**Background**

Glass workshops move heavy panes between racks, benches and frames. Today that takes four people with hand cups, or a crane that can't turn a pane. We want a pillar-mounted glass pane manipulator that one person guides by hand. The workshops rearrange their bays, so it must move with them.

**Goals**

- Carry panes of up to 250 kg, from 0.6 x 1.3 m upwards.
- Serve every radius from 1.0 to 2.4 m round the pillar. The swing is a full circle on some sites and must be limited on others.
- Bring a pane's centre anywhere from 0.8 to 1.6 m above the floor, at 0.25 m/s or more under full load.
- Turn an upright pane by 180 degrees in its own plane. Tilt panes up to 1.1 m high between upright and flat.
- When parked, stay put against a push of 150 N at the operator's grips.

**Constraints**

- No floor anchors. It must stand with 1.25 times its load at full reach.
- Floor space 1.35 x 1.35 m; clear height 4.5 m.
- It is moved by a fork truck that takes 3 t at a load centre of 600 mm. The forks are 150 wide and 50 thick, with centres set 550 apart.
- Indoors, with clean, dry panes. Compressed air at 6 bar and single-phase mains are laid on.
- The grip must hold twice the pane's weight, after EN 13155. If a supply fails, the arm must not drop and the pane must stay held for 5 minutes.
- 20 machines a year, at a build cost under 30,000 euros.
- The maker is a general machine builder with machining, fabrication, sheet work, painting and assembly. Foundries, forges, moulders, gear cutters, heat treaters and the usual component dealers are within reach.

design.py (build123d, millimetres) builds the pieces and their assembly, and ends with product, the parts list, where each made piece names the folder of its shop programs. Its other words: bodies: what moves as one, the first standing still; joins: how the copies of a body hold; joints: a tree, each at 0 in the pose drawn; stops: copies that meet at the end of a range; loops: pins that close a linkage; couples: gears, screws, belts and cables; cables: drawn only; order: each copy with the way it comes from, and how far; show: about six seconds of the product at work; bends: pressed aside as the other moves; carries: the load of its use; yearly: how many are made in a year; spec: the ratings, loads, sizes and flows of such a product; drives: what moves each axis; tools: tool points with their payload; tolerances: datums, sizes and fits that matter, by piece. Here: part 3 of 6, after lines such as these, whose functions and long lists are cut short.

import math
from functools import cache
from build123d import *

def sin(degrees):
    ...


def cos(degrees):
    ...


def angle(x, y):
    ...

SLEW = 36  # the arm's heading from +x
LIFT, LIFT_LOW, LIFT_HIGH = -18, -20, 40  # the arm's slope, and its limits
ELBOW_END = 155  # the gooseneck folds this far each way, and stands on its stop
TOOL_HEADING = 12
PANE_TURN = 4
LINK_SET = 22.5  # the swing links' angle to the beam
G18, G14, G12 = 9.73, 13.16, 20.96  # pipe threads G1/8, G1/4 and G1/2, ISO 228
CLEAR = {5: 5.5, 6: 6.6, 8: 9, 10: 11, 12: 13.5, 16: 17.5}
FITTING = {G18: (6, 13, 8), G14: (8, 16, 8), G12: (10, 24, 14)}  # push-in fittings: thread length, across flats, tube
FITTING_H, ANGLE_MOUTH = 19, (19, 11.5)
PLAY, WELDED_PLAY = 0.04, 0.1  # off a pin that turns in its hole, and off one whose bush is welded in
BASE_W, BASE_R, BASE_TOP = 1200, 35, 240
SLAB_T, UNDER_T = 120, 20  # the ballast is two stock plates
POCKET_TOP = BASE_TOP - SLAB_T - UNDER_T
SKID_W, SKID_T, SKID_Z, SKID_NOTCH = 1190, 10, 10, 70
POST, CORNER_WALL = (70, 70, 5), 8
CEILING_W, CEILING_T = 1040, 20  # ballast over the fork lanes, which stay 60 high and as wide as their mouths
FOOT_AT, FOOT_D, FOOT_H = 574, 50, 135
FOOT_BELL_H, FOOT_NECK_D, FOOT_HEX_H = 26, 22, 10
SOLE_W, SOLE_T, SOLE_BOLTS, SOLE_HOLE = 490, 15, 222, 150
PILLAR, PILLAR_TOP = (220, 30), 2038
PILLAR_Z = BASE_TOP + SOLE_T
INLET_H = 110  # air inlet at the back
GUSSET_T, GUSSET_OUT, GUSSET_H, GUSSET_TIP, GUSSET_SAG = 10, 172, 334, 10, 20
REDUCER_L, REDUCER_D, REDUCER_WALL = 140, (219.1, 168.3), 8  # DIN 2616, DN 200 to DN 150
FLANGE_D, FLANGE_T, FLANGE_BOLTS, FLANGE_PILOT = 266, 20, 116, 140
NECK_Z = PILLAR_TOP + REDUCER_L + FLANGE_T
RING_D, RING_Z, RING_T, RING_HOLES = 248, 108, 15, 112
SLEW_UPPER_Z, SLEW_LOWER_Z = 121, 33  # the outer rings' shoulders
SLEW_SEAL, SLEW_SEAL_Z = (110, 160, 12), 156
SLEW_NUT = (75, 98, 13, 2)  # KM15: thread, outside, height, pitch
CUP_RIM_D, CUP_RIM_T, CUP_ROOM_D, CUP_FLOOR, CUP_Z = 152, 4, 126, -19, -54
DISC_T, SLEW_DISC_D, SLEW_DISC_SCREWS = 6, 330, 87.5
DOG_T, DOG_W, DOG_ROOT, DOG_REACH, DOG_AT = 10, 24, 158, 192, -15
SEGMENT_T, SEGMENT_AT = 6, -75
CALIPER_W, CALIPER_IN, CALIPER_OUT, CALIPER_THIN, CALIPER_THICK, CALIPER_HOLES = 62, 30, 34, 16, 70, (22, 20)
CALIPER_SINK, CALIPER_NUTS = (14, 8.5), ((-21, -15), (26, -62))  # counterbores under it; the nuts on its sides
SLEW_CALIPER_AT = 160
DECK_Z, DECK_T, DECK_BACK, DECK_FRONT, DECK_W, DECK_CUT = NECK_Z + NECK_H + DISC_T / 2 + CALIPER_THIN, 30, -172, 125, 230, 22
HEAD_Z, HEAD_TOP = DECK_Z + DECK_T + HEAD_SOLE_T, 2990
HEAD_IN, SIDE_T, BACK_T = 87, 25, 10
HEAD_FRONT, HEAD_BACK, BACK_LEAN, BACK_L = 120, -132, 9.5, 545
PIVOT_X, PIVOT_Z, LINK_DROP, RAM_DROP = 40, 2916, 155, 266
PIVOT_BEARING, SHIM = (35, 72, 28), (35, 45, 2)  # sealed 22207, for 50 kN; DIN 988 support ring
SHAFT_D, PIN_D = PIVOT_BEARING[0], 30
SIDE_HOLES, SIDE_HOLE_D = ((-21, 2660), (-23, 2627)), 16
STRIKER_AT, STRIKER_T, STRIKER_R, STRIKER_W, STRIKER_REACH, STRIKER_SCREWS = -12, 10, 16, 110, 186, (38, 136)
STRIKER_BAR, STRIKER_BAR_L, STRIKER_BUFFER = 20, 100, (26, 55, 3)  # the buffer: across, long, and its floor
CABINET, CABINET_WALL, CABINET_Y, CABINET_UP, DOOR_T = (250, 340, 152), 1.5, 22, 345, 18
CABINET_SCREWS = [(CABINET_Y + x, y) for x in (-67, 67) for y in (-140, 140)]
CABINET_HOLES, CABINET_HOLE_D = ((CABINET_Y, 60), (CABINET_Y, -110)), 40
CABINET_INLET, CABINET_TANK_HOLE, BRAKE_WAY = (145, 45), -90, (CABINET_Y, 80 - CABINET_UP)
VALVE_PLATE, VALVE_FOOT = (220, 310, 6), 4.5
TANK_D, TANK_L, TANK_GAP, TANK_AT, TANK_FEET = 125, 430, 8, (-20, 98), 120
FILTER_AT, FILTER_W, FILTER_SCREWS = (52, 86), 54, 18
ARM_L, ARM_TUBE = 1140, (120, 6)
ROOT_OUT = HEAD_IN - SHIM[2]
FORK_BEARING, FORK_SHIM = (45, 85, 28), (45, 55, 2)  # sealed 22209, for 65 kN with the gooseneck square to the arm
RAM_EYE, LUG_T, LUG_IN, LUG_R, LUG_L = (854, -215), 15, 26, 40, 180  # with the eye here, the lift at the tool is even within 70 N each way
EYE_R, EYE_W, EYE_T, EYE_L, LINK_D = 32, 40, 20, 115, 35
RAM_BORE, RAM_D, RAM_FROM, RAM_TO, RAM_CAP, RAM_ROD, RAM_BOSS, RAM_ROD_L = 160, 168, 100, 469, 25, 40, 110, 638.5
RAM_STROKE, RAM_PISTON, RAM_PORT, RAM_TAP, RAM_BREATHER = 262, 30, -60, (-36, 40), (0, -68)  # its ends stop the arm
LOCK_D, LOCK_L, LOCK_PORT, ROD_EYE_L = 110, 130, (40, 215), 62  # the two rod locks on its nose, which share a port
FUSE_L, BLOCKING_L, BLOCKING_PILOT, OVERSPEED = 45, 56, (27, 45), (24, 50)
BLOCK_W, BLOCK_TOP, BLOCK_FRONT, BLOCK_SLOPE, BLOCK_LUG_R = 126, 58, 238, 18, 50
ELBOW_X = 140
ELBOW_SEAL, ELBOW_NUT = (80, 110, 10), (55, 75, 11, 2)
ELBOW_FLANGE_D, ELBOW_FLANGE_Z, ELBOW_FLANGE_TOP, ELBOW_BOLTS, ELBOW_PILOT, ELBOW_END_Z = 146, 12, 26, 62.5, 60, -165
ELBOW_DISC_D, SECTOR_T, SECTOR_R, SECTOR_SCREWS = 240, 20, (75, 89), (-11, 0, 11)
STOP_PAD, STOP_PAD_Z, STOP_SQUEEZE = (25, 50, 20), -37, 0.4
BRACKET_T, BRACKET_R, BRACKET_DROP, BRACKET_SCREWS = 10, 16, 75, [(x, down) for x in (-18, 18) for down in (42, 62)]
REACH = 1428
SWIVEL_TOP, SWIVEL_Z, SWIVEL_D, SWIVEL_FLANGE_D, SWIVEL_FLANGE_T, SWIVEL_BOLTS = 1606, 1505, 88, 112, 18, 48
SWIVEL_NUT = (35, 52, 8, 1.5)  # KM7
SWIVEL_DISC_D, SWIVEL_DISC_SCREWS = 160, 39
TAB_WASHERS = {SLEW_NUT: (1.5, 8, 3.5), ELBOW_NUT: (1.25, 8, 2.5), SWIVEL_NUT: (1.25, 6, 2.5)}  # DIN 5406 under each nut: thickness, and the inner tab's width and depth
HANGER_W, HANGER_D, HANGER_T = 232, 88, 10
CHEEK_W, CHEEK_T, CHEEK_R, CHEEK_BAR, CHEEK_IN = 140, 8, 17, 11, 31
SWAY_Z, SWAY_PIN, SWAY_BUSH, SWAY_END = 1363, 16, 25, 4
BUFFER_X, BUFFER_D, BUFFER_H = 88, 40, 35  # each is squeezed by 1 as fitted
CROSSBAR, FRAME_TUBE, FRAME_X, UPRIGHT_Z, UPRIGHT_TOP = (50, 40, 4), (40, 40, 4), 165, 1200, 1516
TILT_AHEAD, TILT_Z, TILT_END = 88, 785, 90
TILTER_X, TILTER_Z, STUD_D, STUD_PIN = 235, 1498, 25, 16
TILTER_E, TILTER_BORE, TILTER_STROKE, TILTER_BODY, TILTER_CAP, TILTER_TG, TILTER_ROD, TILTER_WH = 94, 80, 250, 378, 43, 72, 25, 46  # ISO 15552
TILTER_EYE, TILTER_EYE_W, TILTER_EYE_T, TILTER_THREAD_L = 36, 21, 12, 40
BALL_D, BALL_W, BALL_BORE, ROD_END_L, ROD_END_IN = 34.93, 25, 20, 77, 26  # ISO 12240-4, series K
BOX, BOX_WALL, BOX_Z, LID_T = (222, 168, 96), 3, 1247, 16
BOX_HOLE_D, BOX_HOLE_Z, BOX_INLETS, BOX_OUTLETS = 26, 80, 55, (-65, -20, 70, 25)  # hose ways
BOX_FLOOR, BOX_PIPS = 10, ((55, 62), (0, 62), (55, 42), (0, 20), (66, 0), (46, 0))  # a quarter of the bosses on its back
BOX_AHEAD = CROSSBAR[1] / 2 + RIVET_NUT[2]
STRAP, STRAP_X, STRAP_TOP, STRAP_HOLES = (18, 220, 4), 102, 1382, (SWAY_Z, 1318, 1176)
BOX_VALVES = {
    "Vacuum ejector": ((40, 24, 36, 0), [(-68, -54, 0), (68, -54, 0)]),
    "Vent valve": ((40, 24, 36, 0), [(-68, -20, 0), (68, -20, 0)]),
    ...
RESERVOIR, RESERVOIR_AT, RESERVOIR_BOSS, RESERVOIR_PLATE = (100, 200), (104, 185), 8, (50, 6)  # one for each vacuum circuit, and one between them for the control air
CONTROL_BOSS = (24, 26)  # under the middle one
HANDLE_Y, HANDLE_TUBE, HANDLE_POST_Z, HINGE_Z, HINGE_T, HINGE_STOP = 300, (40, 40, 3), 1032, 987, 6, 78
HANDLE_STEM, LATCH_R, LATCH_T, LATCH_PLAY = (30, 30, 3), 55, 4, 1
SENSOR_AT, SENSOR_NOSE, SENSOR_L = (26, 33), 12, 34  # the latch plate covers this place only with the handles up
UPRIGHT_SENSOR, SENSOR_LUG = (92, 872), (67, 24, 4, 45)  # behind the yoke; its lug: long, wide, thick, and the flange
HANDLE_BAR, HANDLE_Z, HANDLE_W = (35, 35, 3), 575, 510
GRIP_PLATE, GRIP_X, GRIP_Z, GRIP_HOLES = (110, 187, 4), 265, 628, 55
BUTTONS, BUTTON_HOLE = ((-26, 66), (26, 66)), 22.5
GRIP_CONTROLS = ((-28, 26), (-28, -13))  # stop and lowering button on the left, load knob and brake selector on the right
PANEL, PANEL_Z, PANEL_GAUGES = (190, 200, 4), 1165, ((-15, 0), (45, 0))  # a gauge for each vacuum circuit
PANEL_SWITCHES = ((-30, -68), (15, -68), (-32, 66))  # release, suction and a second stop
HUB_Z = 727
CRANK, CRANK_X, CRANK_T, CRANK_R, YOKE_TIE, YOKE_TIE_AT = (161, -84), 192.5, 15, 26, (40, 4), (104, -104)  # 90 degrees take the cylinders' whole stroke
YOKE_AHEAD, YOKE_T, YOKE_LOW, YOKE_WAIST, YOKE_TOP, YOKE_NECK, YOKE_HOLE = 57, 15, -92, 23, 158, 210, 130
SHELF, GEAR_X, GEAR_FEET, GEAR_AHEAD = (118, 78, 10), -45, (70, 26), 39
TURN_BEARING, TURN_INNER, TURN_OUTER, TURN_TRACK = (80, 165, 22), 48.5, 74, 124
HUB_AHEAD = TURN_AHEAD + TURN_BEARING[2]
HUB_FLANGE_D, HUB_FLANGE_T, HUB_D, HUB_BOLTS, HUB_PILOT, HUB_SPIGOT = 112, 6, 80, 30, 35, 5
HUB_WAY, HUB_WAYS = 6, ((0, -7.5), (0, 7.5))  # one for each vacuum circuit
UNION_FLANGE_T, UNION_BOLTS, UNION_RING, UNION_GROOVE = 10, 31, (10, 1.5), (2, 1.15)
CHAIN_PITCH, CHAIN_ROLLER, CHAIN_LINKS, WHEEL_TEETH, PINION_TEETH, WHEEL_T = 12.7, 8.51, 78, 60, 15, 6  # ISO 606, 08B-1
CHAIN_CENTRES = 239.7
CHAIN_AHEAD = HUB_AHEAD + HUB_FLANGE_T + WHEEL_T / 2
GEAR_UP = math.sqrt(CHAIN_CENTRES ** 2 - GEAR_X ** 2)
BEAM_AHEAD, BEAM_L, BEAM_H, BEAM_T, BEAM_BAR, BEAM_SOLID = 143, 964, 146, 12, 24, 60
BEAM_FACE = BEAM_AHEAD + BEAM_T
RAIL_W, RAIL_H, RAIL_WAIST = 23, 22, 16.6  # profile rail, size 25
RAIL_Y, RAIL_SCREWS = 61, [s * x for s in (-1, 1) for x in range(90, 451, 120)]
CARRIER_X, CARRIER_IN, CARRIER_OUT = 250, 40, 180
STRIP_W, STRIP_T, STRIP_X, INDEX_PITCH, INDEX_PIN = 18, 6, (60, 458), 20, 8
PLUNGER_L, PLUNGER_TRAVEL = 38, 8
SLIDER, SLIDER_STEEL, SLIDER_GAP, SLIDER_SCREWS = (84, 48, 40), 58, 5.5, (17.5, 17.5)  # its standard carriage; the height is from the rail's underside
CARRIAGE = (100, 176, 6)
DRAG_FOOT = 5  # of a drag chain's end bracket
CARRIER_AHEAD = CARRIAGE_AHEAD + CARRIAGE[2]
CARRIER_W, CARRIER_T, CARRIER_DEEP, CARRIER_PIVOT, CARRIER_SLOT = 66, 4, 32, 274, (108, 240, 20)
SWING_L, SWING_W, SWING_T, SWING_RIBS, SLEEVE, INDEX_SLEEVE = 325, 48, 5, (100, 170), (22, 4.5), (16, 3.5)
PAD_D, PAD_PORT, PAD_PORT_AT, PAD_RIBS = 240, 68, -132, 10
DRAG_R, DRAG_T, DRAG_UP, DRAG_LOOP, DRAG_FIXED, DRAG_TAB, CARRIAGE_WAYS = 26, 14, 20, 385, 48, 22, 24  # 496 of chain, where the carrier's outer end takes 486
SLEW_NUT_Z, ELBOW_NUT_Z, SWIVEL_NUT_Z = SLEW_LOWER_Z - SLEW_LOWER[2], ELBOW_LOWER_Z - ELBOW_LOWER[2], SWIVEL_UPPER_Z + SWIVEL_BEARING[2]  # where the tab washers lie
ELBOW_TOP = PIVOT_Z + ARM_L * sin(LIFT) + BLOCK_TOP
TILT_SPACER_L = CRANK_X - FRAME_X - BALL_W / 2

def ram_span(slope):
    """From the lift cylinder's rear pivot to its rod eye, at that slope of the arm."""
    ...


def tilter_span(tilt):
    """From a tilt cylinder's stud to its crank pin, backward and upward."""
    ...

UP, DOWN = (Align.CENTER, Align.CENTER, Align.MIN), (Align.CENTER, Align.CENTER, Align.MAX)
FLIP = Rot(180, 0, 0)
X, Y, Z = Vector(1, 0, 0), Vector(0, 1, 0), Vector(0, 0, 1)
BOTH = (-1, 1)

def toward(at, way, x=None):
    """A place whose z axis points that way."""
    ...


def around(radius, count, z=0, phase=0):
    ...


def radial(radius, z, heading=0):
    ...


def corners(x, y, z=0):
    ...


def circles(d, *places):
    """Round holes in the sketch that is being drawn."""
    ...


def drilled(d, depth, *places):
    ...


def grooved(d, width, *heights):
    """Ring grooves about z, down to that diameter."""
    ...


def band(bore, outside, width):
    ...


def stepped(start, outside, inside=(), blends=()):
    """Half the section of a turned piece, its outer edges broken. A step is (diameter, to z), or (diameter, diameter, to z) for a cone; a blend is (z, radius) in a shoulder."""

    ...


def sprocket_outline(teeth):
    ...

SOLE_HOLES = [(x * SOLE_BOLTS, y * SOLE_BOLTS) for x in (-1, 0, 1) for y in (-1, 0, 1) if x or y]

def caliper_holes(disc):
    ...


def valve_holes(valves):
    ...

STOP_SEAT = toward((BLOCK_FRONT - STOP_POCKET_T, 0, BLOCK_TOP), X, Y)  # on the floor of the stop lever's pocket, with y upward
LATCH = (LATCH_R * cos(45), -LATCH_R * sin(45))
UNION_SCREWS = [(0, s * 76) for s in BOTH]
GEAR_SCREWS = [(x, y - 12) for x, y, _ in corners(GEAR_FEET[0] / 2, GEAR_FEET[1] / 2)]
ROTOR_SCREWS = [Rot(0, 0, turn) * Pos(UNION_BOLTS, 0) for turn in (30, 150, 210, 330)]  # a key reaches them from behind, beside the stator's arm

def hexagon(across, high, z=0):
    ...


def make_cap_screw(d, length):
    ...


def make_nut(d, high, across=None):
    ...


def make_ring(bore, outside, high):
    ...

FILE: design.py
def make_pipe_reducer():
    big, small, wall = REDUCER_D[0] / 2, REDUCER_D[1] / 2, REDUCER_WALL
    with BuildPart() as reducer:
        with BuildSketch(Plane.XZ):
            with BuildLine():
                for inset in (0, wall):
                    TangentArc((big - inset, 0), (big - 17 - inset, 0.68 * REDUCER_L), tangent=(0, 1))
                    TangentArc((small - inset, REDUCER_L), (big - 17 - inset, 0.68 * REDUCER_L), tangent=(0, -1))
                Line((big, 0), (big - wall, 0))
                Line((small, REDUCER_L), (small - wall, REDUCER_L))
            make_face()
        revolve(axis=Axis.Z)
    return reducer.part


def make_spirit_level():
    with BuildPart() as level:
        Box(16, 70, 14, align=UP)
        with Locations((0, 0, 12)):
            Cylinder(6, 40, rotation=(90, 0, 0))
    return level.part


@cache
def make_fitting(thread):
    long, across, tube = FITTING[thread]
    with BuildPart() as fitting:
        add(hexagon(across, 9))
        Cylinder(across / 2 - 0.8, FITTING_H, align=UP)
        Cylinder(thread / 2, long, align=DOWN)
        drilled(tube, FITTING_H - 4, (0, 0, FITTING_H))
        drilled(tube - 2, FITTING_H + long, (0, 0, FITTING_H))
    return fitting.part


def make_round_fitting():
    """It is tightened by the socket in its bore."""
    long, across, tube = FITTING[G18]
    with BuildPart() as fitting:
        Cylinder(across / 2, FITTING_H, align=UP)
        Cylinder(G18 / 2, long, align=DOWN)
        drilled(tube, FITTING_H - 4, (0, 0, FITTING_H))
        add(hexagon(5, FITTING_H + long, -long), mode=Mode.SUBTRACT)
    return fitting.part


def banjo(tube, *ways):
    """It is tightened by the socket in its head; the hoses leave those ways."""
    long, across, _ = FITTING[G18]
    mouths = [toward(ANGLE_MOUTH[0] * way + ANGLE_MOUTH[1] * Z, way) for way in ways]
    with BuildPart() as fitting:
        Cylinder(G18 / 2, long, align=DOWN)
        Cylinder(across / 2, ANGLE_MOUTH[1] + 10, align=UP)
        add(hexagon(6, 4, ANGLE_MOUTH[1] + 6), mode=Mode.SUBTRACT)
        with Locations(*mouths):
            Cylinder(tube / 2 + 1.7, ANGLE_MOUTH[0], align=DOWN)
        drilled(tube, ANGLE_MOUTH[0] - 6, *mouths)
        drilled(tube - 2, ANGLE_MOUTH[0] + 1, *mouths)
        drilled(6.5, ANGLE_MOUTH[1] + long + 3, Pos(0, 0, -long) * FLIP)
    return fitting.part


def make_angle_fitting():
    return banjo(FITTING[G18][2], X)


def make_tee_fitting():
    return banjo(HUB_WAY, X, -X)


def make_inlet_fitting():
    long, _, tube = FITTING[G12]
    with BuildPart() as fitting:
        add(make_fitting(G12))
        with Locations((0, 0, -long)):
            add(make_ring(tube, tube + 6, FITTING_H).rotate(Axis.X, 180))
    return fitting.part


@cache
def make_grommet(hole, wall):
    """Pushed into its hole from +z."""
    with BuildPart() as grommet:
        revolve(stepped(-wall, [(hole, 0), (hole + 5, 2.5)], [(hole - 2, 2.5)]), Axis.Z)
    return grommet.part


@cache
def make_caliper():
    """Its origin is the disc's rim, in the disc's middle plane; x points outward, and the air chamber lies below."""
    with BuildPart() as caliper:
        with BuildSketch(Plane.XZ) as side:
            with Locations((-CALIPER_IN, -CALIPER_THICK)):
                Rectangle(CALIPER_IN + CALIPER_OUT, CALIPER_THICK + CALIPER_THIN, align=Align.MIN)
            chamfer(side.vertices().group_by(Axis.X)[0], 7)
            with Locations((3, 0)):
                Rectangle(CALIPER_W, DISC_T + 6, align=(Align.MAX, Align.CENTER), mode=Mode.SUBTRACT)
        extrude(amount=CALIPER_W / 2, both=True)
        drilled(36, 2, *[toward((-2, s * CALIPER_W / 2, -38), s * Y) for s in BOTH])
        drilled(CLEAR[8], CALIPER_THIN + CALIPER_THICK, *[(CALIPER_HOLES[0], s * CALIPER_HOLES[1], CALIPER_THIN) for s in BOTH])
        drilled(*CALIPER_SINK, *[Pos(0, 0, -CALIPER_THICK) * at * FLIP for at in caliper_holes(0)])
        with Locations(*[toward((x, s * CALIPER_W / 2, z), s * Y) for s in BOTH for x, z in CALIPER_NUTS]):
            add(hexagon(10, 4))
        with Locations(toward((CALIPER_OUT, 0, -50), X)):
            Cylinder(6, 10, align=UP)  # push-in port
    return caliper.part


@cache
def make_brake_pad():
    with BuildPart() as pad:
        with Locations((-CALIPER_IN / 2, 0, DISC_T / 2)):
            Box(CALIPER_IN - 6, CALIPER_W - 14, 3, align=UP)
    return pad.part


def make_striker_buffer():
    d, long, floor = STRIKER_BUFFER
    with BuildPart() as buffer:
        Cylinder(d / 2, long, align=UP)
        drilled(STRIKER_BAR - 0.4, long - floor, (0, 0, long))
    return buffer.part


def make_stop_pad():
    with BuildPart() as pad:
        Box(*STOP_PAD, align=UP)
    return pad.part


CABINET_GROMMETS = [toward((CABINET[0] / 2, *CABINET_INLET), X), toward((CABINET_TANK_HOLE, CABINET[1] / 2, TANK_AT[1]), Y)]


def make_cabinet():
    """Its back lies on z = 0."""
    w, h, deep = CABINET
    with BuildPart() as case:
        Box(w, h, deep, align=UP)
        fillet(case.edges().filter_by(Axis.Z), 3)
        with Locations((0, 0, CABINET_WALL)):
            Box(w - 2 * CABINET_WALL, h - 2 * CABINET_WALL, deep - 2 * CABINET_WALL, align=UP, mode=Mode.SUBTRACT)
            Box(w - 20, h - 20, deep, align=UP, mode=Mode.SUBTRACT)
        drilled(CLEAR[8], CABINET_WALL, *[(x, y, CABINET_WALL) for x, y in CABINET_SCREWS])
        drilled(CABINET_HOLE_D, CABINET_WALL, *[(x, y, CABINET_WALL) for x, y in CABINET_HOLES])
        drilled(CLEAR[8], 5, *[toward((-w / 2, TANK_AT[0] + s * TANK_FEET, TANK_AT[1]), -X) for s in BOTH])
        drilled(CLEAR[5], 5, *[toward((w / 2, FILTER_AT[0], FILTER_AT[1] + s * FILTER_SCREWS), X) for s in BOTH])
        drilled(SIDE_HOLE_D, 5, *CABINET_GROMMETS)
    return case.part


def make_cabinet_door():
    w, h, _ = CABINET
    with BuildPart() as door:
        with Locations((0, 0, 3)):
            Box(w - 2, h - 2, DOOR_T - 3, align=UP)
        fillet(door.edges().group_by(Axis.Z)[-1] + door.edges().filter_by(Axis.Z), 3)
        Box(w - 6, h - 6, DOOR_T - CABINET_WALL, align=UP, mode=Mode.SUBTRACT)
        with BuildSketch():  # foamed gasket
            Rectangle(w - 8, h - 8)
            Rectangle(w - 18, h - 18, mode=Mode.SUBTRACT)
        extrude(amount=DOOR_T - 1)
        for x, y in ((w / 2 - 20, h / 2 - 25), (w / 2 - 20, 25 - h / 2), (20 - w / 2, 5)):  # the hinges and the lock's cam reach behind the rim
            with Locations((x, y, -CABINET_WALL)):
                Box(20, 30, DOOR_T, align=UP)
                Box(32, 30, 3, align=DOWN)
        with BuildSketch(Plane.XY.offset(DOOR_T)):  # quarter-turn lock
            with Locations((36 - w / 2, 5)):
                SlotOverall(46, 28, rotation=90)
                Circle(8, mode=Mode.SUBTRACT)
                Circle(3.5)
        extrude(amount=4)
    return door.part


@cache
def make_valve(size):
    w, h, high, bonnet = size
    with BuildPart() as valve:
        Box(w + 26, h, VALVE_FOOT, align=UP)
        Box(w, h, high, align=UP)
        fillet(valve.edges().filter_by(Axis.Z), 2)
        if bonnet:
            revolve(stepped(high, [(bonnet, high + 8), (bonnet, 0.6 * bonnet, high + 18), (0.6 * bonnet, high + 30)]), Axis.Z)
        drilled(CLEAR[5], VALVE_FOOT, *[(s * (w / 2 + 7), 0, VALVE_FOOT) for s in BOTH])
    return valve.part


TANK_RELIEF = radial(TANK_D / 2 + 10, TANK_L / 2 - 50, 90)


def make_relief_valve():
    with BuildPart() as valve:
        revolve(stepped(-8, [(G14, 0), (16, 34), (10, 40)]), Axis.Z)
        add(hexagon(17, 8))
    return valve.part


def vessel(d, length, wall):
    """A closed shell along z, with dished ends."""
    r, half = d / 2, length / 2
    with BuildPart() as shell:
        for inset, mode in ((0, Mode.ADD), (wall, Mode.SUBTRACT)):
            with BuildSketch(Plane.XZ) as section:
                Polygon((0, inset - half), (15, inset - half), (r - inset, 0.35 * r - half), (r - inset, half - 0.35 * r), (15, half - inset), (0, half - inset), align=None)
                fillet(section.vertices().group_by(Axis.X)[-1], 0.4 * r - inset)
            revolve(axis=Axis.Z, mode=mode)
    return shell.part


def reservoir(stub, stub_l):
    """It hangs from its boss, with a push-in port below"""
    d, length = RESERVOIR
    with BuildPart() as tank:
        with Locations((0, 0, -RESERVOIR_BOSS - length / 2)):
            add(vessel(d, length, 1))
        Cylinder(13, 16, align=DOWN)
        drilled(8, 12, (0, 0, 0))
        with Locations((0, 0, -RESERVOIR_BOSS - length)):
            Cylinder(stub / 2, stub_l, align=DOWN)
    return tank.part


def make_vacuum_reservoir():
    return reservoir(14, 12)


CONTROL_INLET = radial(CONTROL_BOSS[0] / 2, -RESERVOIR_BOSS - RESERVOIR[1] - CONTROL_BOSS[1] / 2, -90)


def make_control_reservoir():
    with BuildPart() as tank:
        add(reservoir(*CONTROL_BOSS))
        drilled(G18, 9, CONTROL_INLET)
    return tank.part


def make_air_tank():
    """It stands along z, with its feet toward +x and a drain cock below."""
    half, foot = TANK_L / 2, TANK_D / 2 + TANK_GAP
    with BuildPart() as tank:
        add(vessel(TANK_D, TANK_L, 2))
        feet = [toward((foot, 0, s * TANK_FEET), X) for s in BOTH]
        with Locations(*feet):
            Cylinder(13, TANK_GAP + 6, align=DOWN)
        drilled(8, 12, *feet)
        with Locations(TANK_RELIEF):
            Cylinder(11, 16, align=DOWN)
        drilled(G14, 20, TANK_RELIEF)
        revolve(stepped(half - 1, [(24, half + 12), (16, half + 30)], [(12, half + 30)]), Axis.Z)
        revolve(stepped(-half - 88, [(11, -half - 56), (18, -half - 46), (28, -half - 18), (22, 1 - half)]), Axis.Z)
        with Locations((0, 20, -half - 32)):
            Box(8, 26, 22)  # the cock's handle
    return tank.part


def make_filter_regulator():
    """It stands along y, with its back on z = 0; the air comes in from -x."""
    w = FILTER_W
    with BuildPart() as body:
        Box(w, 48, w, align=UP)
        fillet(body.edges().filter_by(Axis.Y), 8)
        with Locations(toward((0, -24, w / 2), -Y)):
            Cylinder(23, 100, align=UP)  # bowl guard
            Cylinder(7, 122, align=UP)  # drain
        with Locations(toward((0, 24, w / 2), Y)):
            Cylinder(17, 18, align=UP)
        with Locations((0, -55, w / 2 + 23), (0, -95, w / 2 + 23)):
            Box(8, 26, 5, mode=Mode.SUBTRACT)  # sight slots
        drilled(5, 10, *[Pos(s * FILTER_SCREWS, 0, 0) * FLIP for s in BOTH])
        drilled(G12, 12, toward((-w / 2, 0, w / 2), -X))
        drilled(G18, 9, (0, 0, w))
        with Locations(toward((w / 2, 0, w / 2), X)):
            Cylinder(11, 18, align=UP)  # push-in outlet
    return body.part


def make_regulator_knob():
    with BuildPart() as knob:
        Cylinder(22, 46, align=UP)
        fillet(knob.edges().sort_by(Axis.Z)[-1], 4)
        with PolarLocations(23.5, 10):
            Cylinder(3.5, 46, align=UP, mode=Mode.SUBTRACT)
    return knob.part


@cache
def make_gauge():
    with BuildPart() as gauge:
        revolve(stepped(-7, [(G18, 0), (14, 8), (50, 32)]), Axis.Z)
        drilled(44, 2, (0, 0, 32))
    return gauge.part


def make_ball_valve():
    """Its spindle points to +y, and its elbow to -y."""
    with BuildPart() as valve:
        revolve(stepped(-10, [(G12, 0), (22, 14), (32, 52), (26, 66), (22, 95)]), Axis.Z)
        add(hexagon(27, 10, 54))
        with Locations(toward((0, 0, 33), Y)):
            Cylinder(7, 26, align=UP)
        drilled(5, 8, toward((0, 26, 33), Y))
        with Locations(toward((0, 0, 83), -Y)):
            Cylinder(10, 26, align=UP)
    return valve.part


def make_valve_lever():
    with BuildPart() as lever:
        with Locations((0, 26, 25)):
            Box(14, 6, 72, align=(Align.CENTER, Align.MIN, Align.MIN))
        fillet(lever.edges().filter_by(Axis.Y), 6)
        drilled(CLEAR[5], 6, toward((0, 32, 33), Y))
    return lever.part


# Bought parts: cylinders and the pane drive

RAM_INLET, RAM_GAUGE_PORT = Pos(RAM_PORT, 0, RAM_FROM) * FLIP, Pos(*RAM_TAP, RAM_FROM) * FLIP
RAM_VENT, LOCK_INLET = Pos(*RAM_BREATHER, RAM_TO), radial(LOCK_D / 2 + 12, RAM_TO + LOCK_PORT[0], LOCK_PORT[1])


def make_lift_barrel():
    """Its origin is the rear pivot, which lies along y."""
    with BuildPart() as barrel:
        revolve(stepped(RAM_FROM, [(RAM_D, RAM_TO), (LOCK_D, RAM_TO + LOCK_L)]), Axis.Z)
        grooved(RAM_D - 2, 1.5, RAM_FROM + RAM_CAP, RAM_TO - RAM_CAP)  # the end caps' seams
        grooved(LOCK_D - 2, 1.5, RAM_TO + LOCK_L / 2)  # the seam between the rod locks
        with Locations(*around(RAM_D / 2, 4, (RAM_FROM + RAM_TO) / 2, 45)):
            Box(4, 6, RAM_TO - RAM_FROM - 2 * RAM_CAP, mode=Mode.SUBTRACT)  # sensor slots
        Cylinder(28, RAM_BOSS, rotation=(90, 0, 0))
        Box(40, RAM_BOSS - 20, RAM_FROM, align=UP)
        Cylinder(PIN_D / 2, RAM_BOSS, rotation=(90, 0, 0), mode=Mode.SUBTRACT)
        with Locations(LOCK_INLET):
            Cylinder(6, 14, align=DOWN)  # the locks' push-in port
        room = RAM_STROKE + RAM_PISTON
        drilled(RAM_BORE, room, (0, 0, RAM_FROM + RAM_CAP + room))
        drilled(RAM_ROD + 0.2, room, (0, 0, RAM_TO + LOCK_L))
        for thread, bore, at in ((G12, 14, RAM_INLET), (G18, 1.2, RAM_GAUGE_PORT), (G14, 9, RAM_VENT)):  # the rod's side breathes through the last
            drilled(thread, FITTING[thread][0] + 4, at)
            drilled(bore, 3 * RAM_CAP, at)
        for head in around(RAM_D / 2 - 10, 4, RAM_TO, 45) + [at * FLIP for at in around(RAM_D / 2 - 10, 4, RAM_FROM, 45)]:  # the end caps' screws
            with Locations(head):
                add(make_cap_screw(10, 1))
    return barrel.part


def make_flow_fuse():
    """It is screwed into the cylinder's port"""
    with BuildPart() as fuse:
        revolve(stepped(-FITTING[G12][0], [(G12, 0), (26, FUSE_L)], [(14, FUSE_L - 14), (G12, FUSE_L)]), Axis.Z)
        add(make_nut(G12, 16, 27).translate((0, 0, FUSE_L - 16)))
    return fuse.part


def make_overspeed_valve():
    """It is screwed into the breather of the cylinder's rod side by the socket in its head"""
    with BuildPart() as valve:
        revolve(stepped(-FITTING[G14][0], [(G14, 0), (18, 8), OVERSPEED]), Axis.Z)
        add(hexagon(6, 6, OVERSPEED[1] - 6), mode=Mode.SUBTRACT)
    return valve.part


def make_blocking_valve():
    """It is screwed into the flow fuse; its pilot head lies toward +y"""
    with BuildPart() as valve:
        revolve(stepped(-FITTING[G12][0], [(G12, 0), (26, 8), (32, 42), (20, BLOCKING_L)]), Axis.Z)
        add(hexagon(27, 8))
        with Locations((0, 17, 25)):
            Cylinder(12, 34, rotation=(90, 0, 0))
        with Locations((0, BLOCKING_PILOT[0], 25)):
            Cylinder(5, BLOCKING_PILOT[1] - 25, align=UP)
    return valve.part


def make_lift_rod():
    """Its origin is the eye."""
    with BuildPart() as rod:
        revolve(stepped(-RAM_ROD_L, [(RAM_BORE - 0.2, RAM_PISTON - RAM_ROD_L), (RAM_ROD, -ROD_EYE_L), (48, -25)]), Axis.Z)
        Cylinder(36, 2 * LUG_IN - 0.6, rotation=(90, 0, 0))
        Cylinder(PIN_D / 2, 2 * LUG_IN, rotation=(90, 0, 0), mode=Mode.SUBTRACT)
    return rod.part


@cache
def make_tilt_barrel():
    """Its rear face lies on z = 0, the rod points to +z, and the ports face +y."""
    e, cap, long = TILTER_E, TILTER_CAP, TILTER_BODY
    with BuildPart() as body:
        with Locations((0, 0, cap / 2), (0, 0, long - cap / 2)):
            Box(e, e, cap)
        fillet(body.edges().filter_by(Axis.Z), 11)
        with BuildSketch(Plane.XY.offset(cap)):
            Circle(e / 2 - 2)
            with GridLocations(TILTER_TG, TILTER_TG, 2, 2):
                Circle(10.5)
            Rectangle(TILTER_TG + 8, TILTER_TG + 8)
        extrude(amount=long - 2 * cap)
        with Locations((0, 0, long)):
            Cylinder(22.5, 34, align=UP)
        drilled(TILTER_BORE, long - 2 * cap, (0, 0, long - cap))
        drilled(TILTER_ROD + 0.2, cap + 34, (0, 0, long + 34))
        drilled(10, 16, *corners(TILTER_TG / 2, TILTER_TG / 2, long), *[Pos(at) * FLIP for at in corners(TILTER_TG / 2, TILTER_TG / 2)])
        with Locations(*[toward((0, e / 2, z), Y) for z in (cap / 2, long - cap / 2)]):
            Cylinder(9, 22, align=UP)  # throttle with piloted check valve
    return body.part


@cache
def make_tilt_rod():
    """Its origin is the shoulder under the thread."""
    back = TILTER_CAP + 0.1 - TILTER_BODY - TILTER_WH
    with BuildPart() as rod:
        revolve(stepped(back, [(TILTER_BORE - 0.2, back + TILTER_BODY - 2 * TILTER_CAP - TILTER_STROKE - 0.2), (TILTER_ROD, 0), (20, TILTER_THREAD_L)]), Axis.Z)
        with Locations((22, 0, -3.5), (-22, 0, -3.5)):
            Box(22, TILTER_ROD, 7, mode=Mode.SUBTRACT)  # spanner flats
    return rod.part


@cache
def make_swivel_eye():
    """Its origin is the bore, which lies along x."""
    with BuildPart() as eye:
        with BuildSketch(Plane.XY.offset(TILTER_EYE - TILTER_EYE_T)):
            RectangleRounded(TILTER_E, TILTER_E, 11)
            circles(CLEAR[10], *corners(TILTER_TG / 2, TILTER_TG / 2))
        extrude(amount=TILTER_EYE_T)
        Cylinder(26, TILTER_EYE_W, rotation=(0, 90, 0))
        Box(TILTER_EYE_W, 52, TILTER_EYE - TILTER_EYE_T, align=UP)
        Cylinder(STUD_PIN / 2, TILTER_EYE_W, rotation=(0, 90, 0), mode=Mode.SUBTRACT)
    return eye.part


GEAR_FOOT = YOKE_TOP + SHELF[2] - GEAR_UP
WORM_Y = -28


def make_worm_gearbox():
    """Its origin is the middle of the output shaft, which lies along z."""
    with BuildPart() as box:
        with Locations((0, GEAR_FOOT, 0)):
            Box(100, 50 - GEAR_FOOT, 62, align=(Align.CENTER, Align.MIN, Align.CENTER))
        fillet(box.edges().filter_by(Axis.Z).group_by(Axis.Y)[-1], 12)
        with Locations((0, GEAR_FOOT, 0)):
            Box(100, 10, 70, align=(Align.CENTER, Align.MIN, Align.CENTER))
        Cylinder(42, 70)
        drilled(6, 8, *around(35, 8, 35, 22.5))
        with Locations(toward((50, WORM_Y, 0), X)):
            Cylinder(26, 22, align=UP)
        with Locations(toward((72, WORM_Y, 0), X)):
            Cylinder(42, 10, align=UP)
        drilled(20.1, 70, (0, 0, 35))
        drilled(8, 14, *[toward((x, GEAR_FOOT, y), -Y) for x, y in GEAR_SCREWS])
    return box.part


def make_air_motor():
    with BuildPart() as motor:
        revolve(stepped(0, [(76, 12), (84, 92), (60, 100)]), Axis.Z)
        with Locations(*[toward((-40, s * 14, 60), -X) for s in BOTH]):
            Cylinder(7, 16)  # push-in ports
    return motor.part


def make_output_shaft():
    end = CHAIN_AHEAD + 9 - GEAR_AHEAD
    with BuildPart() as shaft:
        revolve(stepped(-35, [(20, end)]), Axis.Z)
        with Locations((10, 0, end - 14)):
            Box(5, 6, 28)  # key, DIN 6885
    return shaft.part


def make_drive_sprocket():
    with BuildPart() as sprocket:
        extrude(sprocket_outline(PINION_TEETH), 3.6, both=True)
        Cylinder(22, 24.4, align=DOWN)
        Cylinder(10, 60, mode=Mode.SUBTRACT)
        with Locations((10, 0, 0)):
            Box(5.6, 6, 60, mode=Mode.SUBTRACT)
        drilled(6, 22, radial(22, -16, 180))
    return sprocket.part


CHAIN_HEADING = angle(GEAR_X, GEAR_UP)


@cache
def chain_pins():
    """The rollers' places, with the wheel at the origin and the drive sprocket on +x; they step clockwise."""
    r1, r2 = [CHAIN_PITCH / 2 / sin(180 / n) for n in (WHEEL_TEETH, PINION_TEETH)]
    a = math.degrees(math.asin((r1 - r2) / CHAIN_CENTRES))
    run, wrap = CHAIN_CENTRES * cos(a) / CHAIN_PITCH, PINION_TEETH * (0.5 - a / 180)
    shift, pins = (90 - a - PANE_TURN + CHAIN_HEADING) * WHEEL_TEETH / 360 % 1, []
    for s in (k + shift for k in range(CHAIN_LINKS)):
        if s < run:
            pins.append(Vector(r1 * sin(a), r1 * cos(a)) + Vector(cos(a), -sin(a)) * s * CHAIN_PITCH)
        elif s < run + wrap:
            pins.append(Vector(CHAIN_CENTRES, 0) + Vector(0, r2).rotate(Axis.Z, -a - (s - run) * 360 / PINION_TEETH))
        elif s < 2 * run + wrap:
            pins.append(Vector(CHAIN_CENTRES + r2 * sin(a), -r2 * cos(a)) - Vector(cos(a), sin(a)) * (s - run - wrap) * CHAIN_PITCH)
        else:
            pins.append(Vector(0, -r1).rotate(Axis.Z, a - (s - 2 * run - wrap) * 360 / WHEEL_TEETH))
    return pins

def make_roller_chain():
    pins = chain_pins()
    with BuildPart() as chain:
        with BuildSketch(Plane.XY.offset(3.9), Plane.XY.offset(-7.2)):
            with Locations(*pins):
                Circle(5.9)
            with Locations(*[Location((p + q) / 2, (0, 0, angle((q - p).X, (q - p).Y))) for p, q in zip(pins, pins[1:] + pins[:1])]):
                Rectangle(CHAIN_PITCH - 4, 9)
        extrude(amount=3.3)
        with Locations(*pins):
            Cylinder(CHAIN_ROLLER / 2, 7.8)
    return chain.part


def make_union_stator():
    """Its arm lies on z = 0, against the back of the yoke."""
    with BuildPart() as stator:
        with BuildSketch():
            SlotCenterToCenter(2 * UNION_SCREWS[1][1], 22, rotation=90)
            circles(CLEAR[6], *UNION_SCREWS)
        extrude(amount=-5)
        with Locations((0, 0, 12)):
            Cylinder(23, 52, align=DOWN)
        drilled(22.1, 46, (0, 0, 12))
        with Locations((0, 0, -40)):
            Cylinder(13, 12, align=DOWN)  # gland for the hoses' conduit
    return stator.part


UNION_FACE = HUB_AHEAD - HUB_SPIGOT - YOKE_AHEAD


def make_union_rotor():
    """Its flange is centred in the bearing's bore, and has an O-ring round each outlet."""
    (bore, _), (wide, deep) = UNION_RING, UNION_GROOVE
    with BuildPart() as rotor:
        revolve(stepped(-33.5, [(22, UNION_FACE - UNION_FLANGE_T), (TURN_BEARING[0] - 2 * PLAY, UNION_FACE)]), Axis.Z)
        drilled(CLEAR[6], UNION_FLANGE_T, *[Pos(0, 0, UNION_FACE) * at for at in ROTOR_SCREWS])
        drilled(HUB_WAY, UNION_FLANGE_T - 2, *[(x, y, UNION_FACE) for x, y in HUB_WAYS])
        with Locations(*[(x, y, UNION_FACE - deep / 2) for x, y in HUB_WAYS]):
            add(band(bore, bore + 2 * wide, deep), mode=Mode.SUBTRACT)
    return rotor.part


# Bought parts: gripper

def make_sway_buffer():
    with BuildPart() as buffer:
        Cylinder(BUFFER_D / 2, BUFFER_H, align=DOWN)
        Cylinder(4, HANGER_T - 1, align=UP)
    return buffer.part


def make_tube_plug():
    w, _, wall = FRAME_TUBE
    with BuildPart() as plug:
        with BuildSketch():
            RectangleRounded(w, w, 1.5 * wall)
        extrude(amount=4)
        with BuildSketch():
            RectangleRounded(w - 2 * wall + 0.08, w - 2 * wall + 0.08, wall / 2)  # its thin ribs, which fold over in the tube, are left off
        extrude(amount=-5)
    return plug.part


LID_SCREWS = corners(BOX[0] / 2 - 8, BOX[1] / 2 - 8, BOX[2])
BOX_TAPS = [(s * STRAP_X, z - BOX_Z) for s in BOTH for z in STRAP_HOLES[1:]]
BOX_GROMMETS = [toward((x, -BOX[1] / 2, BOX_HOLE_Z), -Y) for x in BOX_OUTLETS] + [toward((s * BOX_INLETS, BOX[1] / 2, BOX_HOLE_Z), Y) for s in BOTH]


def make_valve_box():
    """Its back lies on z = 0 and faces the pane."""
    w, h, deep = BOX
    with BuildPart() as box:
        Box(w, h, deep, align=UP)
        fillet(box.edges().filter_by(Axis.Z), 6)
        with BuildSketch(Plane.XY.offset(BOX_FLOOR)):
            RectangleRounded(w - 2 * BOX_WALL, h - 2 * BOX_WALL, 3)
            with Locations(*[at[:2] for at in LID_SCREWS]):
                Rectangle(14, 14, mode=Mode.SUBTRACT)
        extrude(amount=deep, mode=Mode.SUBTRACT)
        with BuildSketch():
            with Locations(*corners(80, 58)):
                Circle(9)
                Circle(6, mode=Mode.SUBTRACT)
        extrude(amount=1.5, mode=Mode.SUBTRACT)
        with Locations(*dict.fromkeys(at for x, y in BOX_PIPS for at in corners(x, y))):
            Cone(3, 4, 1.5, align=DOWN)
        drilled(5, 7, *[Pos(0, 0, BOX_FLOOR) * at for at in valve_holes(BOX_VALVES)])
        drilled(6, 9, *[Pos(at) * FLIP for at in BOX_TAPS])
        drilled(5, 14, *LID_SCREWS)
        drilled(BOX_HOLE_D, 8, *BOX_GROMMETS)
    return box.part


def make_box_lid():
    w, h, deep = BOX
    with BuildPart() as lid:
        Box(w, h, LID_T, align=UP)
        fillet(lid.edges().filter_by(Axis.Z), 6)
        with BuildSketch():
            RectangleRounded(w - 2 * BOX_WALL, h - 2 * BOX_WALL, 3)
            with Locations(*[at[:2] for at in LID_SCREWS]):
                Rectangle(14, 14, mode=Mode.SUBTRACT)
        extrude(amount=LID_T - BOX_WALL, mode=Mode.SUBTRACT)
        drilled(CLEAR[5], LID_T, *[(x, y, LID_T) for x, y, _ in LID_SCREWS])
    return lid.part


def make_grip():
    with BuildPart() as grip:
        with BuildSketch(Plane.YZ) as side:
            Rectangle(2 * GRIP_HOLES + 22, 62, align=(Align.CENTER, Align.MIN))
            Rectangle(2 * GRIP_HOLES - 22, 40, align=(Align.CENTER, Align.MIN), mode=Mode.SUBTRACT)
            fillet(side.vertices().group_by(Axis.Y)[-1], 24)
            fillet(side.vertices().filter_by_position(Axis.Y, 39, 41), 8)
        extrude(amount=13, both=True)
        drilled(6, 14, *[Pos(0, s * GRIP_HOLES) * FLIP for s in BOTH])
    return grip.part


@cache
def make_button():
    with BuildPart() as button:
        revolve(stepped(-14, [(22, 0), (29, 8), (23, 13)]), Axis.Z)
    return button.part


def make_selector_head():
    with BuildPart() as head:
        add(make_button())
        Box(7, 22, 26, align=UP)
    return head.part


def make_stop_button():
    with BuildPart() as head:
        revolve(stepped(-14, [(22, 0), (29, 11), (20, 20), (40, 31), (40, 26, 39)]), Axis.Z)
    return head.part


def make_load_knob():
    with BuildPart() as knob:
        revolve(stepped(-14, [(22, 0), (29, 6), (36, 32)]), Axis.Z)
        with Locations(*around(19.5, 10, 6)):
            Cylinder(3, 26, align=UP, mode=Mode.SUBTRACT)
    return knob.part


@cache
def make_handle_sensor():
    """Its lock nut is drawn in one with it, and its ball pushed in"""
    with BuildPart() as valve:
        revolve(stepped(-HINGE_T - LATCH_PLAY + 0.2, [(5, -HINGE_T), (SENSOR_NOSE, 8), (18, SENSOR_L)]), Axis.Z)
        add(hexagon(17, 4))
    return valve.part


def make_panel_valve(length=34):
    with BuildPart() as valve:
        Box(30, 32, length, align=DOWN)
        fillet(valve.edges().filter_by(Axis.Z), 3)
        drilled(22, 12, (0, 0, 0))
    return valve.part


def rail_section(play):
    w, waist, h = RAIL_W / 2 + play, RAIL_WAIST / 2 + play, RAIL_H
    with BuildSketch(Plane.YZ) as section:
        Polygon((0, 0), (w, 0), (w, 0.45 * h), (waist, 0.58 * h), (waist, 0.68 * h), (w, 0.8 * h), (w, h - 1 + play), (w - 1, h + play), (0, h + play), align=None)
        mirror(about=Plane.YZ)
    return section.sketch


RAIL_TAPS = [toward((s * BEAM_L / 2, 0, RAIL_H / 2), s * X) for s in BOTH]


def make_guide_rail():
    with BuildPart() as rail:
        extrude(rail_section(0), BEAM_L / 2, both=True)
        drilled(6, 12, *[Pos(x, 0) * FLIP for x in RAIL_SCREWS])
        drilled(8, 16, *RAIL_TAPS)
    return rail.part


@cache
def make_rail_block():
    """Its origin lies on the rail's underside."""
    long, wide, high = SLIDER
    with BuildPart() as block:
        with Locations((0, 0, SLIDER_GAP)):
            Box(SLIDER_STEEL, wide, high - SLIDER_GAP, align=UP)
            Box(long, wide - 2, high - SLIDER_GAP - 2, align=UP)  # end caps
        extrude(rail_section(0.04), long / 2, both=True, mode=Mode.SUBTRACT)
        drilled(6, 8, *corners(*SLIDER_SCREWS, high))
    return block.part


@cache
def make_plunger_body():
    with BuildPart() as body:
        add(hexagon(19, 8))
        Cylinder(8, PLUNGER_L, align=DOWN)
        drilled(INDEX_PIN + 0.1, PLUNGER_L + 8, (0, 0, 8))
    return body.part


@cache
def make_plunger_pin():
    with BuildPart() as pin:
        revolve(stepped(0.5 - PLUNGER_L - PLUNGER_TRAVEL, [(INDEX_PIN - 0.04, 8), (18, 22), (18, 31, 28), (31, 37)]), Axis.Z)
    return pin.part


@cache
def make_chain_bracket():
    """The end of a drag chain: its foot lies on z = 0, and the chain leaves along x."""
    with BuildPart() as bracket:
        with Locations((-6, 0, 0)):
            Box(24, DRAG_T + 6, DRAG_FOOT, align=(Align.MIN, Align.CENTER, Align.MIN))
        with Locations((8, 0, 0)):
            Box(10, DRAG_T + 6, DRAG_UP + DRAG_T / 2 + 2, align=(Align.MIN, Align.CENTER, Align.MIN))
        drilled(DRAG_T, 12, toward((18, 0, DRAG_UP), X))
        drilled(CLEAR[5], DRAG_FOOT, (0, 0, DRAG_FOOT))
    return bracket.part


@cache
def make_pad_backing():
    with BuildPart() as backing:
        revolve(stepped(0, [(40, 12), (PAD_D - 26, 18)]), Axis.Z)
        drilled(12, 15, FLIP)
        with Locations((PAD_PORT, 0, 12)):
            Cylinder(7, 14, align=DOWN)  # push-in port
        drilled(6, 20, (PAD_PORT, 0, 18))
    return backing.part


@cache
def make_pad_rubber():
    r, floor, step = PAD_D / 2, 25, 8.5
    with BuildPart() as pad:
        with BuildSketch(Plane.XZ):
            Polygon((7, 18), (r - 13, 18), (r - 13, 14), (r - 9, 14), (r - 8, 24), (r, 35), (r - 1.5, 37), (r - 14, floor + 2), (r - 17, floor), (7, floor), align=None)
            with Locations(*[(20 + k * step, floor) for k in range(PAD_RIBS)]):
                Trapezoid(5.5, 2.5, 65, align=(Align.CENTER, Align.MIN))  # support ribs
        revolve(axis=Axis.Z)
        with Locations(*around(58, 4, floor)):
            Box(86, 4, 3, align=UP, mode=Mode.SUBTRACT)  # air channels
        drilled(14, 10, (PAD_PORT, 0, floor + 3))
        drilled(7, 10, (-38, 0, floor + 3))
    return pad.part


# Where the links stand

def upright(y):
    """For a plate in the xz plane; its thickness runs toward -y."""
    return toward((0, y, 0), -Y, X)


def across(x):
    """For a plate in the yz plane; its thickness runs toward +x."""
    return toward((x, 0, 0), X, Y)


def along(x, z, slope):
    """For a tube that runs from (x, z) at that slope, its wide side upright."""
    return toward((x, 0, z), (cos(slope), 0, sin(slope)), (-sin(slope), 0, cos(slope)))


def pair(inner, t):
    """Two upright plates, one on each side."""
    return [upright(-inner), upright(inner + t)]


def outward(x, y, z):
    """Two places that face away from each other along y."""
    return [toward((x, s * y, z), s * Y, X) for s in BOTH]


def at_each(frames, places):
    return [frame * (at if isinstance(at, Location) else Pos(at)) for frame in frames for at in places]


def on(frame, *places):
    return at_each([frame], places)


WORLD = Location()
NECK = Pos(0, 0, NECK_Z)
SEGMENT = NECK * Rot(0, 0, SEGMENT_AT) * Pos(0, 0, RING_Z + RING_T)
DOG = NECK * Rot(0, 0, DOG_AT) * Pos(0, 0, RING_Z) * FLIP
HEAD = Rot(0, 0, SLEW)
SPINDLE = NECK * HEAD
DECK = HEAD * Pos(0, 0, DECK_Z)
PIVOT = HEAD * Pos(PIVOT_X, 0, PIVOT_Z)
CASE = HEAD * Pos(HEAD_BACK, CABINET_Y, HEAD_Z) * Rot(0, BACK_LEAN, 0) * toward((0, 0, CABINET_UP), -X, -Y)
VALVES = CASE * Pos(0, 0, CABINET_WALL + VALVE_PLATE[2])
TANK = CASE * toward((-CABINET[0] / 2 - TANK_GAP - TANK_D / 2, *TANK_AT), Y, X)
FILTER = CASE * toward((CABINET[0] / 2, *FILTER_AT), X, -Z)
SHUT_OFF = FILTER * toward((-FILTER_W / 2, 0, FILTER_W / 2), -X, Z)
STRIKER = DECK * Pos(STRIKER_AT, 15 - STRIKER_SCREWS[1], DECK_T) * Rot(0, 0, -90)
ARM = PIVOT * Rot(0, -LIFT, 0)
LINKS = PIVOT * Pos(0, 0, -LINK_DROP) * Rot(0, -LIFT, 0)
RAM = PIVOT * along(0, -RAM_DROP, angle(*ram_span(LIFT)))
RAM_OUT = math.hypot(*ram_span(LIFT))
BLOCKING = RAM * RAM_INLET * Pos(0, 0, FUSE_L)
BLOCK = ARM * Pos(ARM_L, 0, 0) * Rot(0, LIFT, 0)
ELBOW = BLOCK * Pos(ELBOW_X, 0, BLOCK_TOP)
STOP_LEVER = BLOCK * STOP_SEAT
ELBOW_SPINDLE = ELBOW * Rot(0, 0, -ELBOW_END)
GOOSE = ELBOW_SPINDLE * Pos(0, 0, -ELBOW_TOP)
SWIVEL = GOOSE * Pos(REACH, 0, 0)
TOOL = Pos(SWIVEL.position) * Rot(0, 0, TOOL_HEADING)
NUT_SEATS = {SLEW_NUT: SPINDLE * Pos(0, 0, SLEW_NUT_Z) * FLIP, ELBOW_NUT: ELBOW_SPINDLE * Pos(0, 0, ELBOW_NUT_Z) * FLIP, SWIVEL_NUT: TOOL * Pos(0, 0, SWIVEL_NUT_Z)}
SIDES = [TOOL * Pos(s * FRAME_X, 0, 0) * Rot(0, 0, -90) for s in BOTH]
VALVE_BOX = TOOL * toward((0, -BOX_AHEAD, BOX_Z), Y, -X)
BOX_BED = VALVE_BOX * Pos(0, 0, BOX_FLOOR)
RESERVOIRS = [TOOL * Pos(s * RESERVOIR_AT[0], RESERVOIR_AT[1], SWAY_Z - HANDLE_TUBE[0] / 2) for s in (1, -1, 0)]
HINGE = TOOL * Pos(0, HANDLE_Y, HINGE_Z)
HINGE_SPRINGS = HINGE * toward((-HANDLE_TUBE[0] / 2 - HINGE_T, 0, 0), -X)
SENSOR = HINGE * toward((HANDLE_TUBE[0] / 2 + HINGE_T, *SENSOR_AT), X)
YOKE_SENSOR = TOOL * toward((UPRIGHT_SENSOR[0], HINGE_T + LATCH_PLAY - YOKE_AHEAD, UPRIGHT_SENSOR[1]), Y, X)
GRIPS = [TOOL * toward((s * GRIP_X, HANDLE_Y + HANDLE_BAR[0] / 2 + GRIP_PLATE[2] / 2, GRIP_Z), -s * Y, s * X) * Pos(0, 0, -GRIP_PLATE[2] / 2) for s in BOTH]
GRIP_FACE = HANDLE_Y + HANDLE_BAR[0] / 2
GAUGES = TOOL * Pos(PANEL[0] / 2 - 15, 0, PANEL_Z) * upright(HANDLE_Y + HANDLE_TUBE[0] / 2 + PANEL[2])
BUTTON_SEATS = [TOOL * toward((s * GRIP_X + x, GRIP_FACE, GRIP_Z + z), Y, X) for s in BOTH for x, z in BUTTONS]
GRIP_STOP, LOWER, LOAD_SETTER, BRAKES = [TOOL * toward((s * (GRIP_X + x), GRIP_FACE, GRIP_Z + z), Y, X) for s in BOTH for x, z in GRIP_CONTROLS]
RELEASE, SUCTION_SWITCH, PANEL_STOP = [GAUGES * Pos(*at, PANEL[2]) * FLIP for at in PANEL_SWITCHES]
TILT = TOOL * Pos(0, -TILT_AHEAD, TILT_Z)
TILTERS = [TOOL * toward((s * TILTER_X, 0, TILTER_Z), (0, *tilter_span(0)), -X) for s in BOTH]
TILTER_OUT = math.hypot(*tilter_span(0))
TILT_PINS = [TILT * toward((s * (CRANK_X + CRANK_T), 0, 0), s * X) for s in BOTH] + [TILT * toward((s * (TILTER_X + BALL_W / 2), *CRANK), s * X) for s in BOTH]
YOKE = TOOL * Pos(0, 0, HUB_Z) * upright(0)
GEARBOX = YOKE * Pos(GEAR_X, GEAR_UP, GEAR_AHEAD)
SHELF_AT = GEARBOX * toward((0, GEAR_FOOT, 0), -Y, X)
ON_PINION = max(chain_pins(), key=lambda p: p.X)
PINION = GEARBOX * Rot(0, 0, CHAIN_HEADING + angle(ON_PINION.X - CHAIN_CENTRES, ON_PINION.Y))
SPROCKET = PINION * Pos(0, 0, CHAIN_AHEAD - GEAR_AHEAD)
PANE = YOKE * Rot(0, 0, PANE_TURN)
RAILS = [PANE * Pos(0, s * RAIL_Y, BEAM_FACE) for s in BOTH]
RAIL_ENDS = at_each(RAILS, RAIL_TAPS)
CARRIERS = [PANE * Pos(s * CARRIER_X, 0, CARRIER_AHEAD) for s in BOTH]
PLUNGERS = CARRIERS + [HINGE * toward((HANDLE_TUBE[0] / 2 + PLUNGER_L, *LATCH), X)]
CHAIN_ENDS = [PANE * toward((s * DRAG_FIXED, -DRAG_R, BEAM_FACE), Z, s * X) for s in BOTH] + [at * toward((s * DRAG_TAB, DRAG_R, -CARRIAGE[2]), -Z, s * X) for s, at in zip(BOTH, CARRIERS)]
SWINGS = [carrier * Pos(0, s * CARRIER_PIVOT) * Rot(0, 0, LINK_SET + turn) for carrier, turn in zip(CARRIERS, (0, 180)) for s in (1, -1)]
PADS = at_each(SWINGS, [Pos(SWING_L, 0, CARRIER_DEEP + SWING_T) * Rot(0, 0, PAD_PORT_AT)])
CALIPERS = [DECK * Rot(0, 0, SLEW_CALIPER_AT) * Pos(SLEW_DISC_D / 2, 0, -CALIPER_THIN),
            ELBOW * Rot(0, 0, -90) * Pos(ELBOW_DISC_D / 2, 0, ELBOW_FLANGE_TOP + DISC_T / 2),
            TOOL * Pos(SWIVEL_DISC_D / 2, 0, SWIVEL_Z - DISC_T / 2)]
BRACKET = CALIPERS[1] * Pos(CALIPER_OUT, 0, -CALIPER_THICK - BRACKET_T) * Rot(0, 0, 180)
LINK_EYES = [LINKS * end * side for end in (WORLD, Pos(ARM_L, 0, 0) * Rot(0, 0, 180)) for side in pair(ROOT_OUT - EYE_T, EYE_T)]
LINK_STUDS = at_each(LINK_EYES, [toward((EYE_L, 0, EYE_T / 2), X, Z)])
FORK_CHEEKS = [ARM * toward((ARM_L, s * ROOT_OUT, 0), -s * Y, X) for s in BOTH]
HEAD_SEATS = on(PIVOT, *outward(0, HEAD_IN, 0), *outward(0, HEAD_IN, -LINK_DROP))
FORK_SEATS = on(BLOCK, *outward(0, BLOCK_W / 2 - FORK_BEARING[2], 0))
BLOCK_SEATS = on(BLOCK, *outward(0, BLOCK_W / 2 - PIVOT_BEARING[2], -LINK_DROP))
FORK_ENDS = on(BLOCK, *outward(0, ROOT_OUT, 0))
LINK_ENDS = on(BLOCK, *outward(0, ROOT_OUT, -LINK_DROP))
ROD_PIN_END = on(ARM, toward((RAM_EYE[0], LUG_IN + LUG_T, RAM_EYE[1]), Y))
STUDS = [TOOL * toward((s * FRAME_X, 0, TILTER_Z), s * X) for s in BOTH]
SMALL_ENDS = at_each(STUDS, [(0, 0, TILTER_X - FRAME_X + TILTER_EYE_W / 2 + 0.2)]) + on(TOOL, toward((0, CHEEK_IN + CHEEK_T, SWAY_Z), Y))
TILT_PIN_ENDS = at_each(TILT_PINS, [Pos(0, 0, -BALL_W - TILT_SPACER_L - CRANK_T) * FLIP])


def valve_places(frame, valve):
    return [frame * Pos(x, y) * Rot(0, 0, turn) for x, y, turn in valve[1]]


def on_tab_washer(nut):
    return [NUT_SEATS[nut] * Pos(0, 0, TAB_WASHERS[nut][0])]


PLACES = {
    # Base and pillar
    "Ballast slab": [Pos(0, 0, BASE_TOP - SLAB_T)],
    "Under plate": [Pos(0, 0, POCKET_TOP)],
    "Skid plate": [Pos(0, 0, SKID_Z)],
    "Pocket post": around(SKID_W / 2 - POST[0] / 2, 4, SKID_Z + SKID_T) + [Pos(0, 0, SKID_Z + SKID_T)],
    "Pocket ceiling": [Pos(0, 0, POCKET_TOP - CEILING_T)],
    "Corner angle": at_each(around(0, 4), [(SKID_W / 2 - SKID_NOTCH - CORNER_WALL, SKID_W / 2 - SKID_NOTCH - CORNER_WALL, SKID_Z + SKID_T)]),
    "Levelling foot": on(WORLD, *corners(FOOT_AT, FOOT_AT)),
    "Foot spindle": on(WORLD, *corners(FOOT_AT, FOOT_AT, FOOT_BELL_H + FOOT_HEX_H)),
    "Foot nut": at_each(on(WORLD, *corners(FOOT_AT, FOOT_AT, POCKET_TOP)), [FLIP]),
    "Foot plate": [Pos(0, 0, BASE_TOP)],
    "Pillar tube": [Pos(0, 0, PILLAR_Z)],
    "Gusset": at_each(around(PILLAR[0] / 2, 4, PILLAR_Z, 45), [upright(GUSSET_T / 2)]),
    "Pipe reducer": [Pos(0, 0, PILLAR_TOP)],
    "Pillar flange": [Pos(0, 0, NECK_Z - FLANGE_T)],
    "Pillar washer": [Pos(x, y, PILLAR_Z) for x, y in SOLE_HOLES],
    "Pillar bolt": [Pos(x, y, PILLAR_Z + 3) for x, y in SOLE_HOLES],
    "Spirit level": [Pos(32 - SOLE_BOLTS, 0, PILLAR_Z)],
    "Inlet fitting": [radial(PILLAR[0] / 2, PILLAR_Z + INLET_H, 90)],
    "Supply fitting": [NECK * Pos(0, 0, CUP_Z) * FLIP, DECK * Pos(0, 0, 10)],
    # Slew joint
    "Slew neck": [NECK],
    "Neck flange": [NECK],
    "Neck ring": [NECK * Pos(0, 0, RING_Z)],
    "Feed cup": [NECK],
    "Neck bolt": on(NECK, *around(FLANGE_BOLTS, 8, FLANGE_T)),
    "Neck nut": at_each(on(NECK, *around(FLANGE_BOLTS, 8, -FLANGE_T)), [FLIP]),
    "Upper slew bearing outer ring": [NECK * Pos(0, 0, SLEW_UPPER_Z)],
    "Upper slew bearing inner ring": [NECK * Pos(0, 0, SLEW_UPPER_Z)],
    "Lower slew bearing outer ring": [NECK * Pos(0, 0, SLEW_LOWER_Z) * FLIP],
    "Lower slew bearing inner ring": [NECK * Pos(0, 0, SLEW_LOWER_Z) * FLIP],
    "Slew seal": [NECK * Pos(0, 0, SLEW_SEAL_Z)],
    "Slew spindle": [SPINDLE],
    "Slew tab washer": [NUT_SEATS[SLEW_NUT]],
    "Slew nut": on_tab_washer(SLEW_NUT),
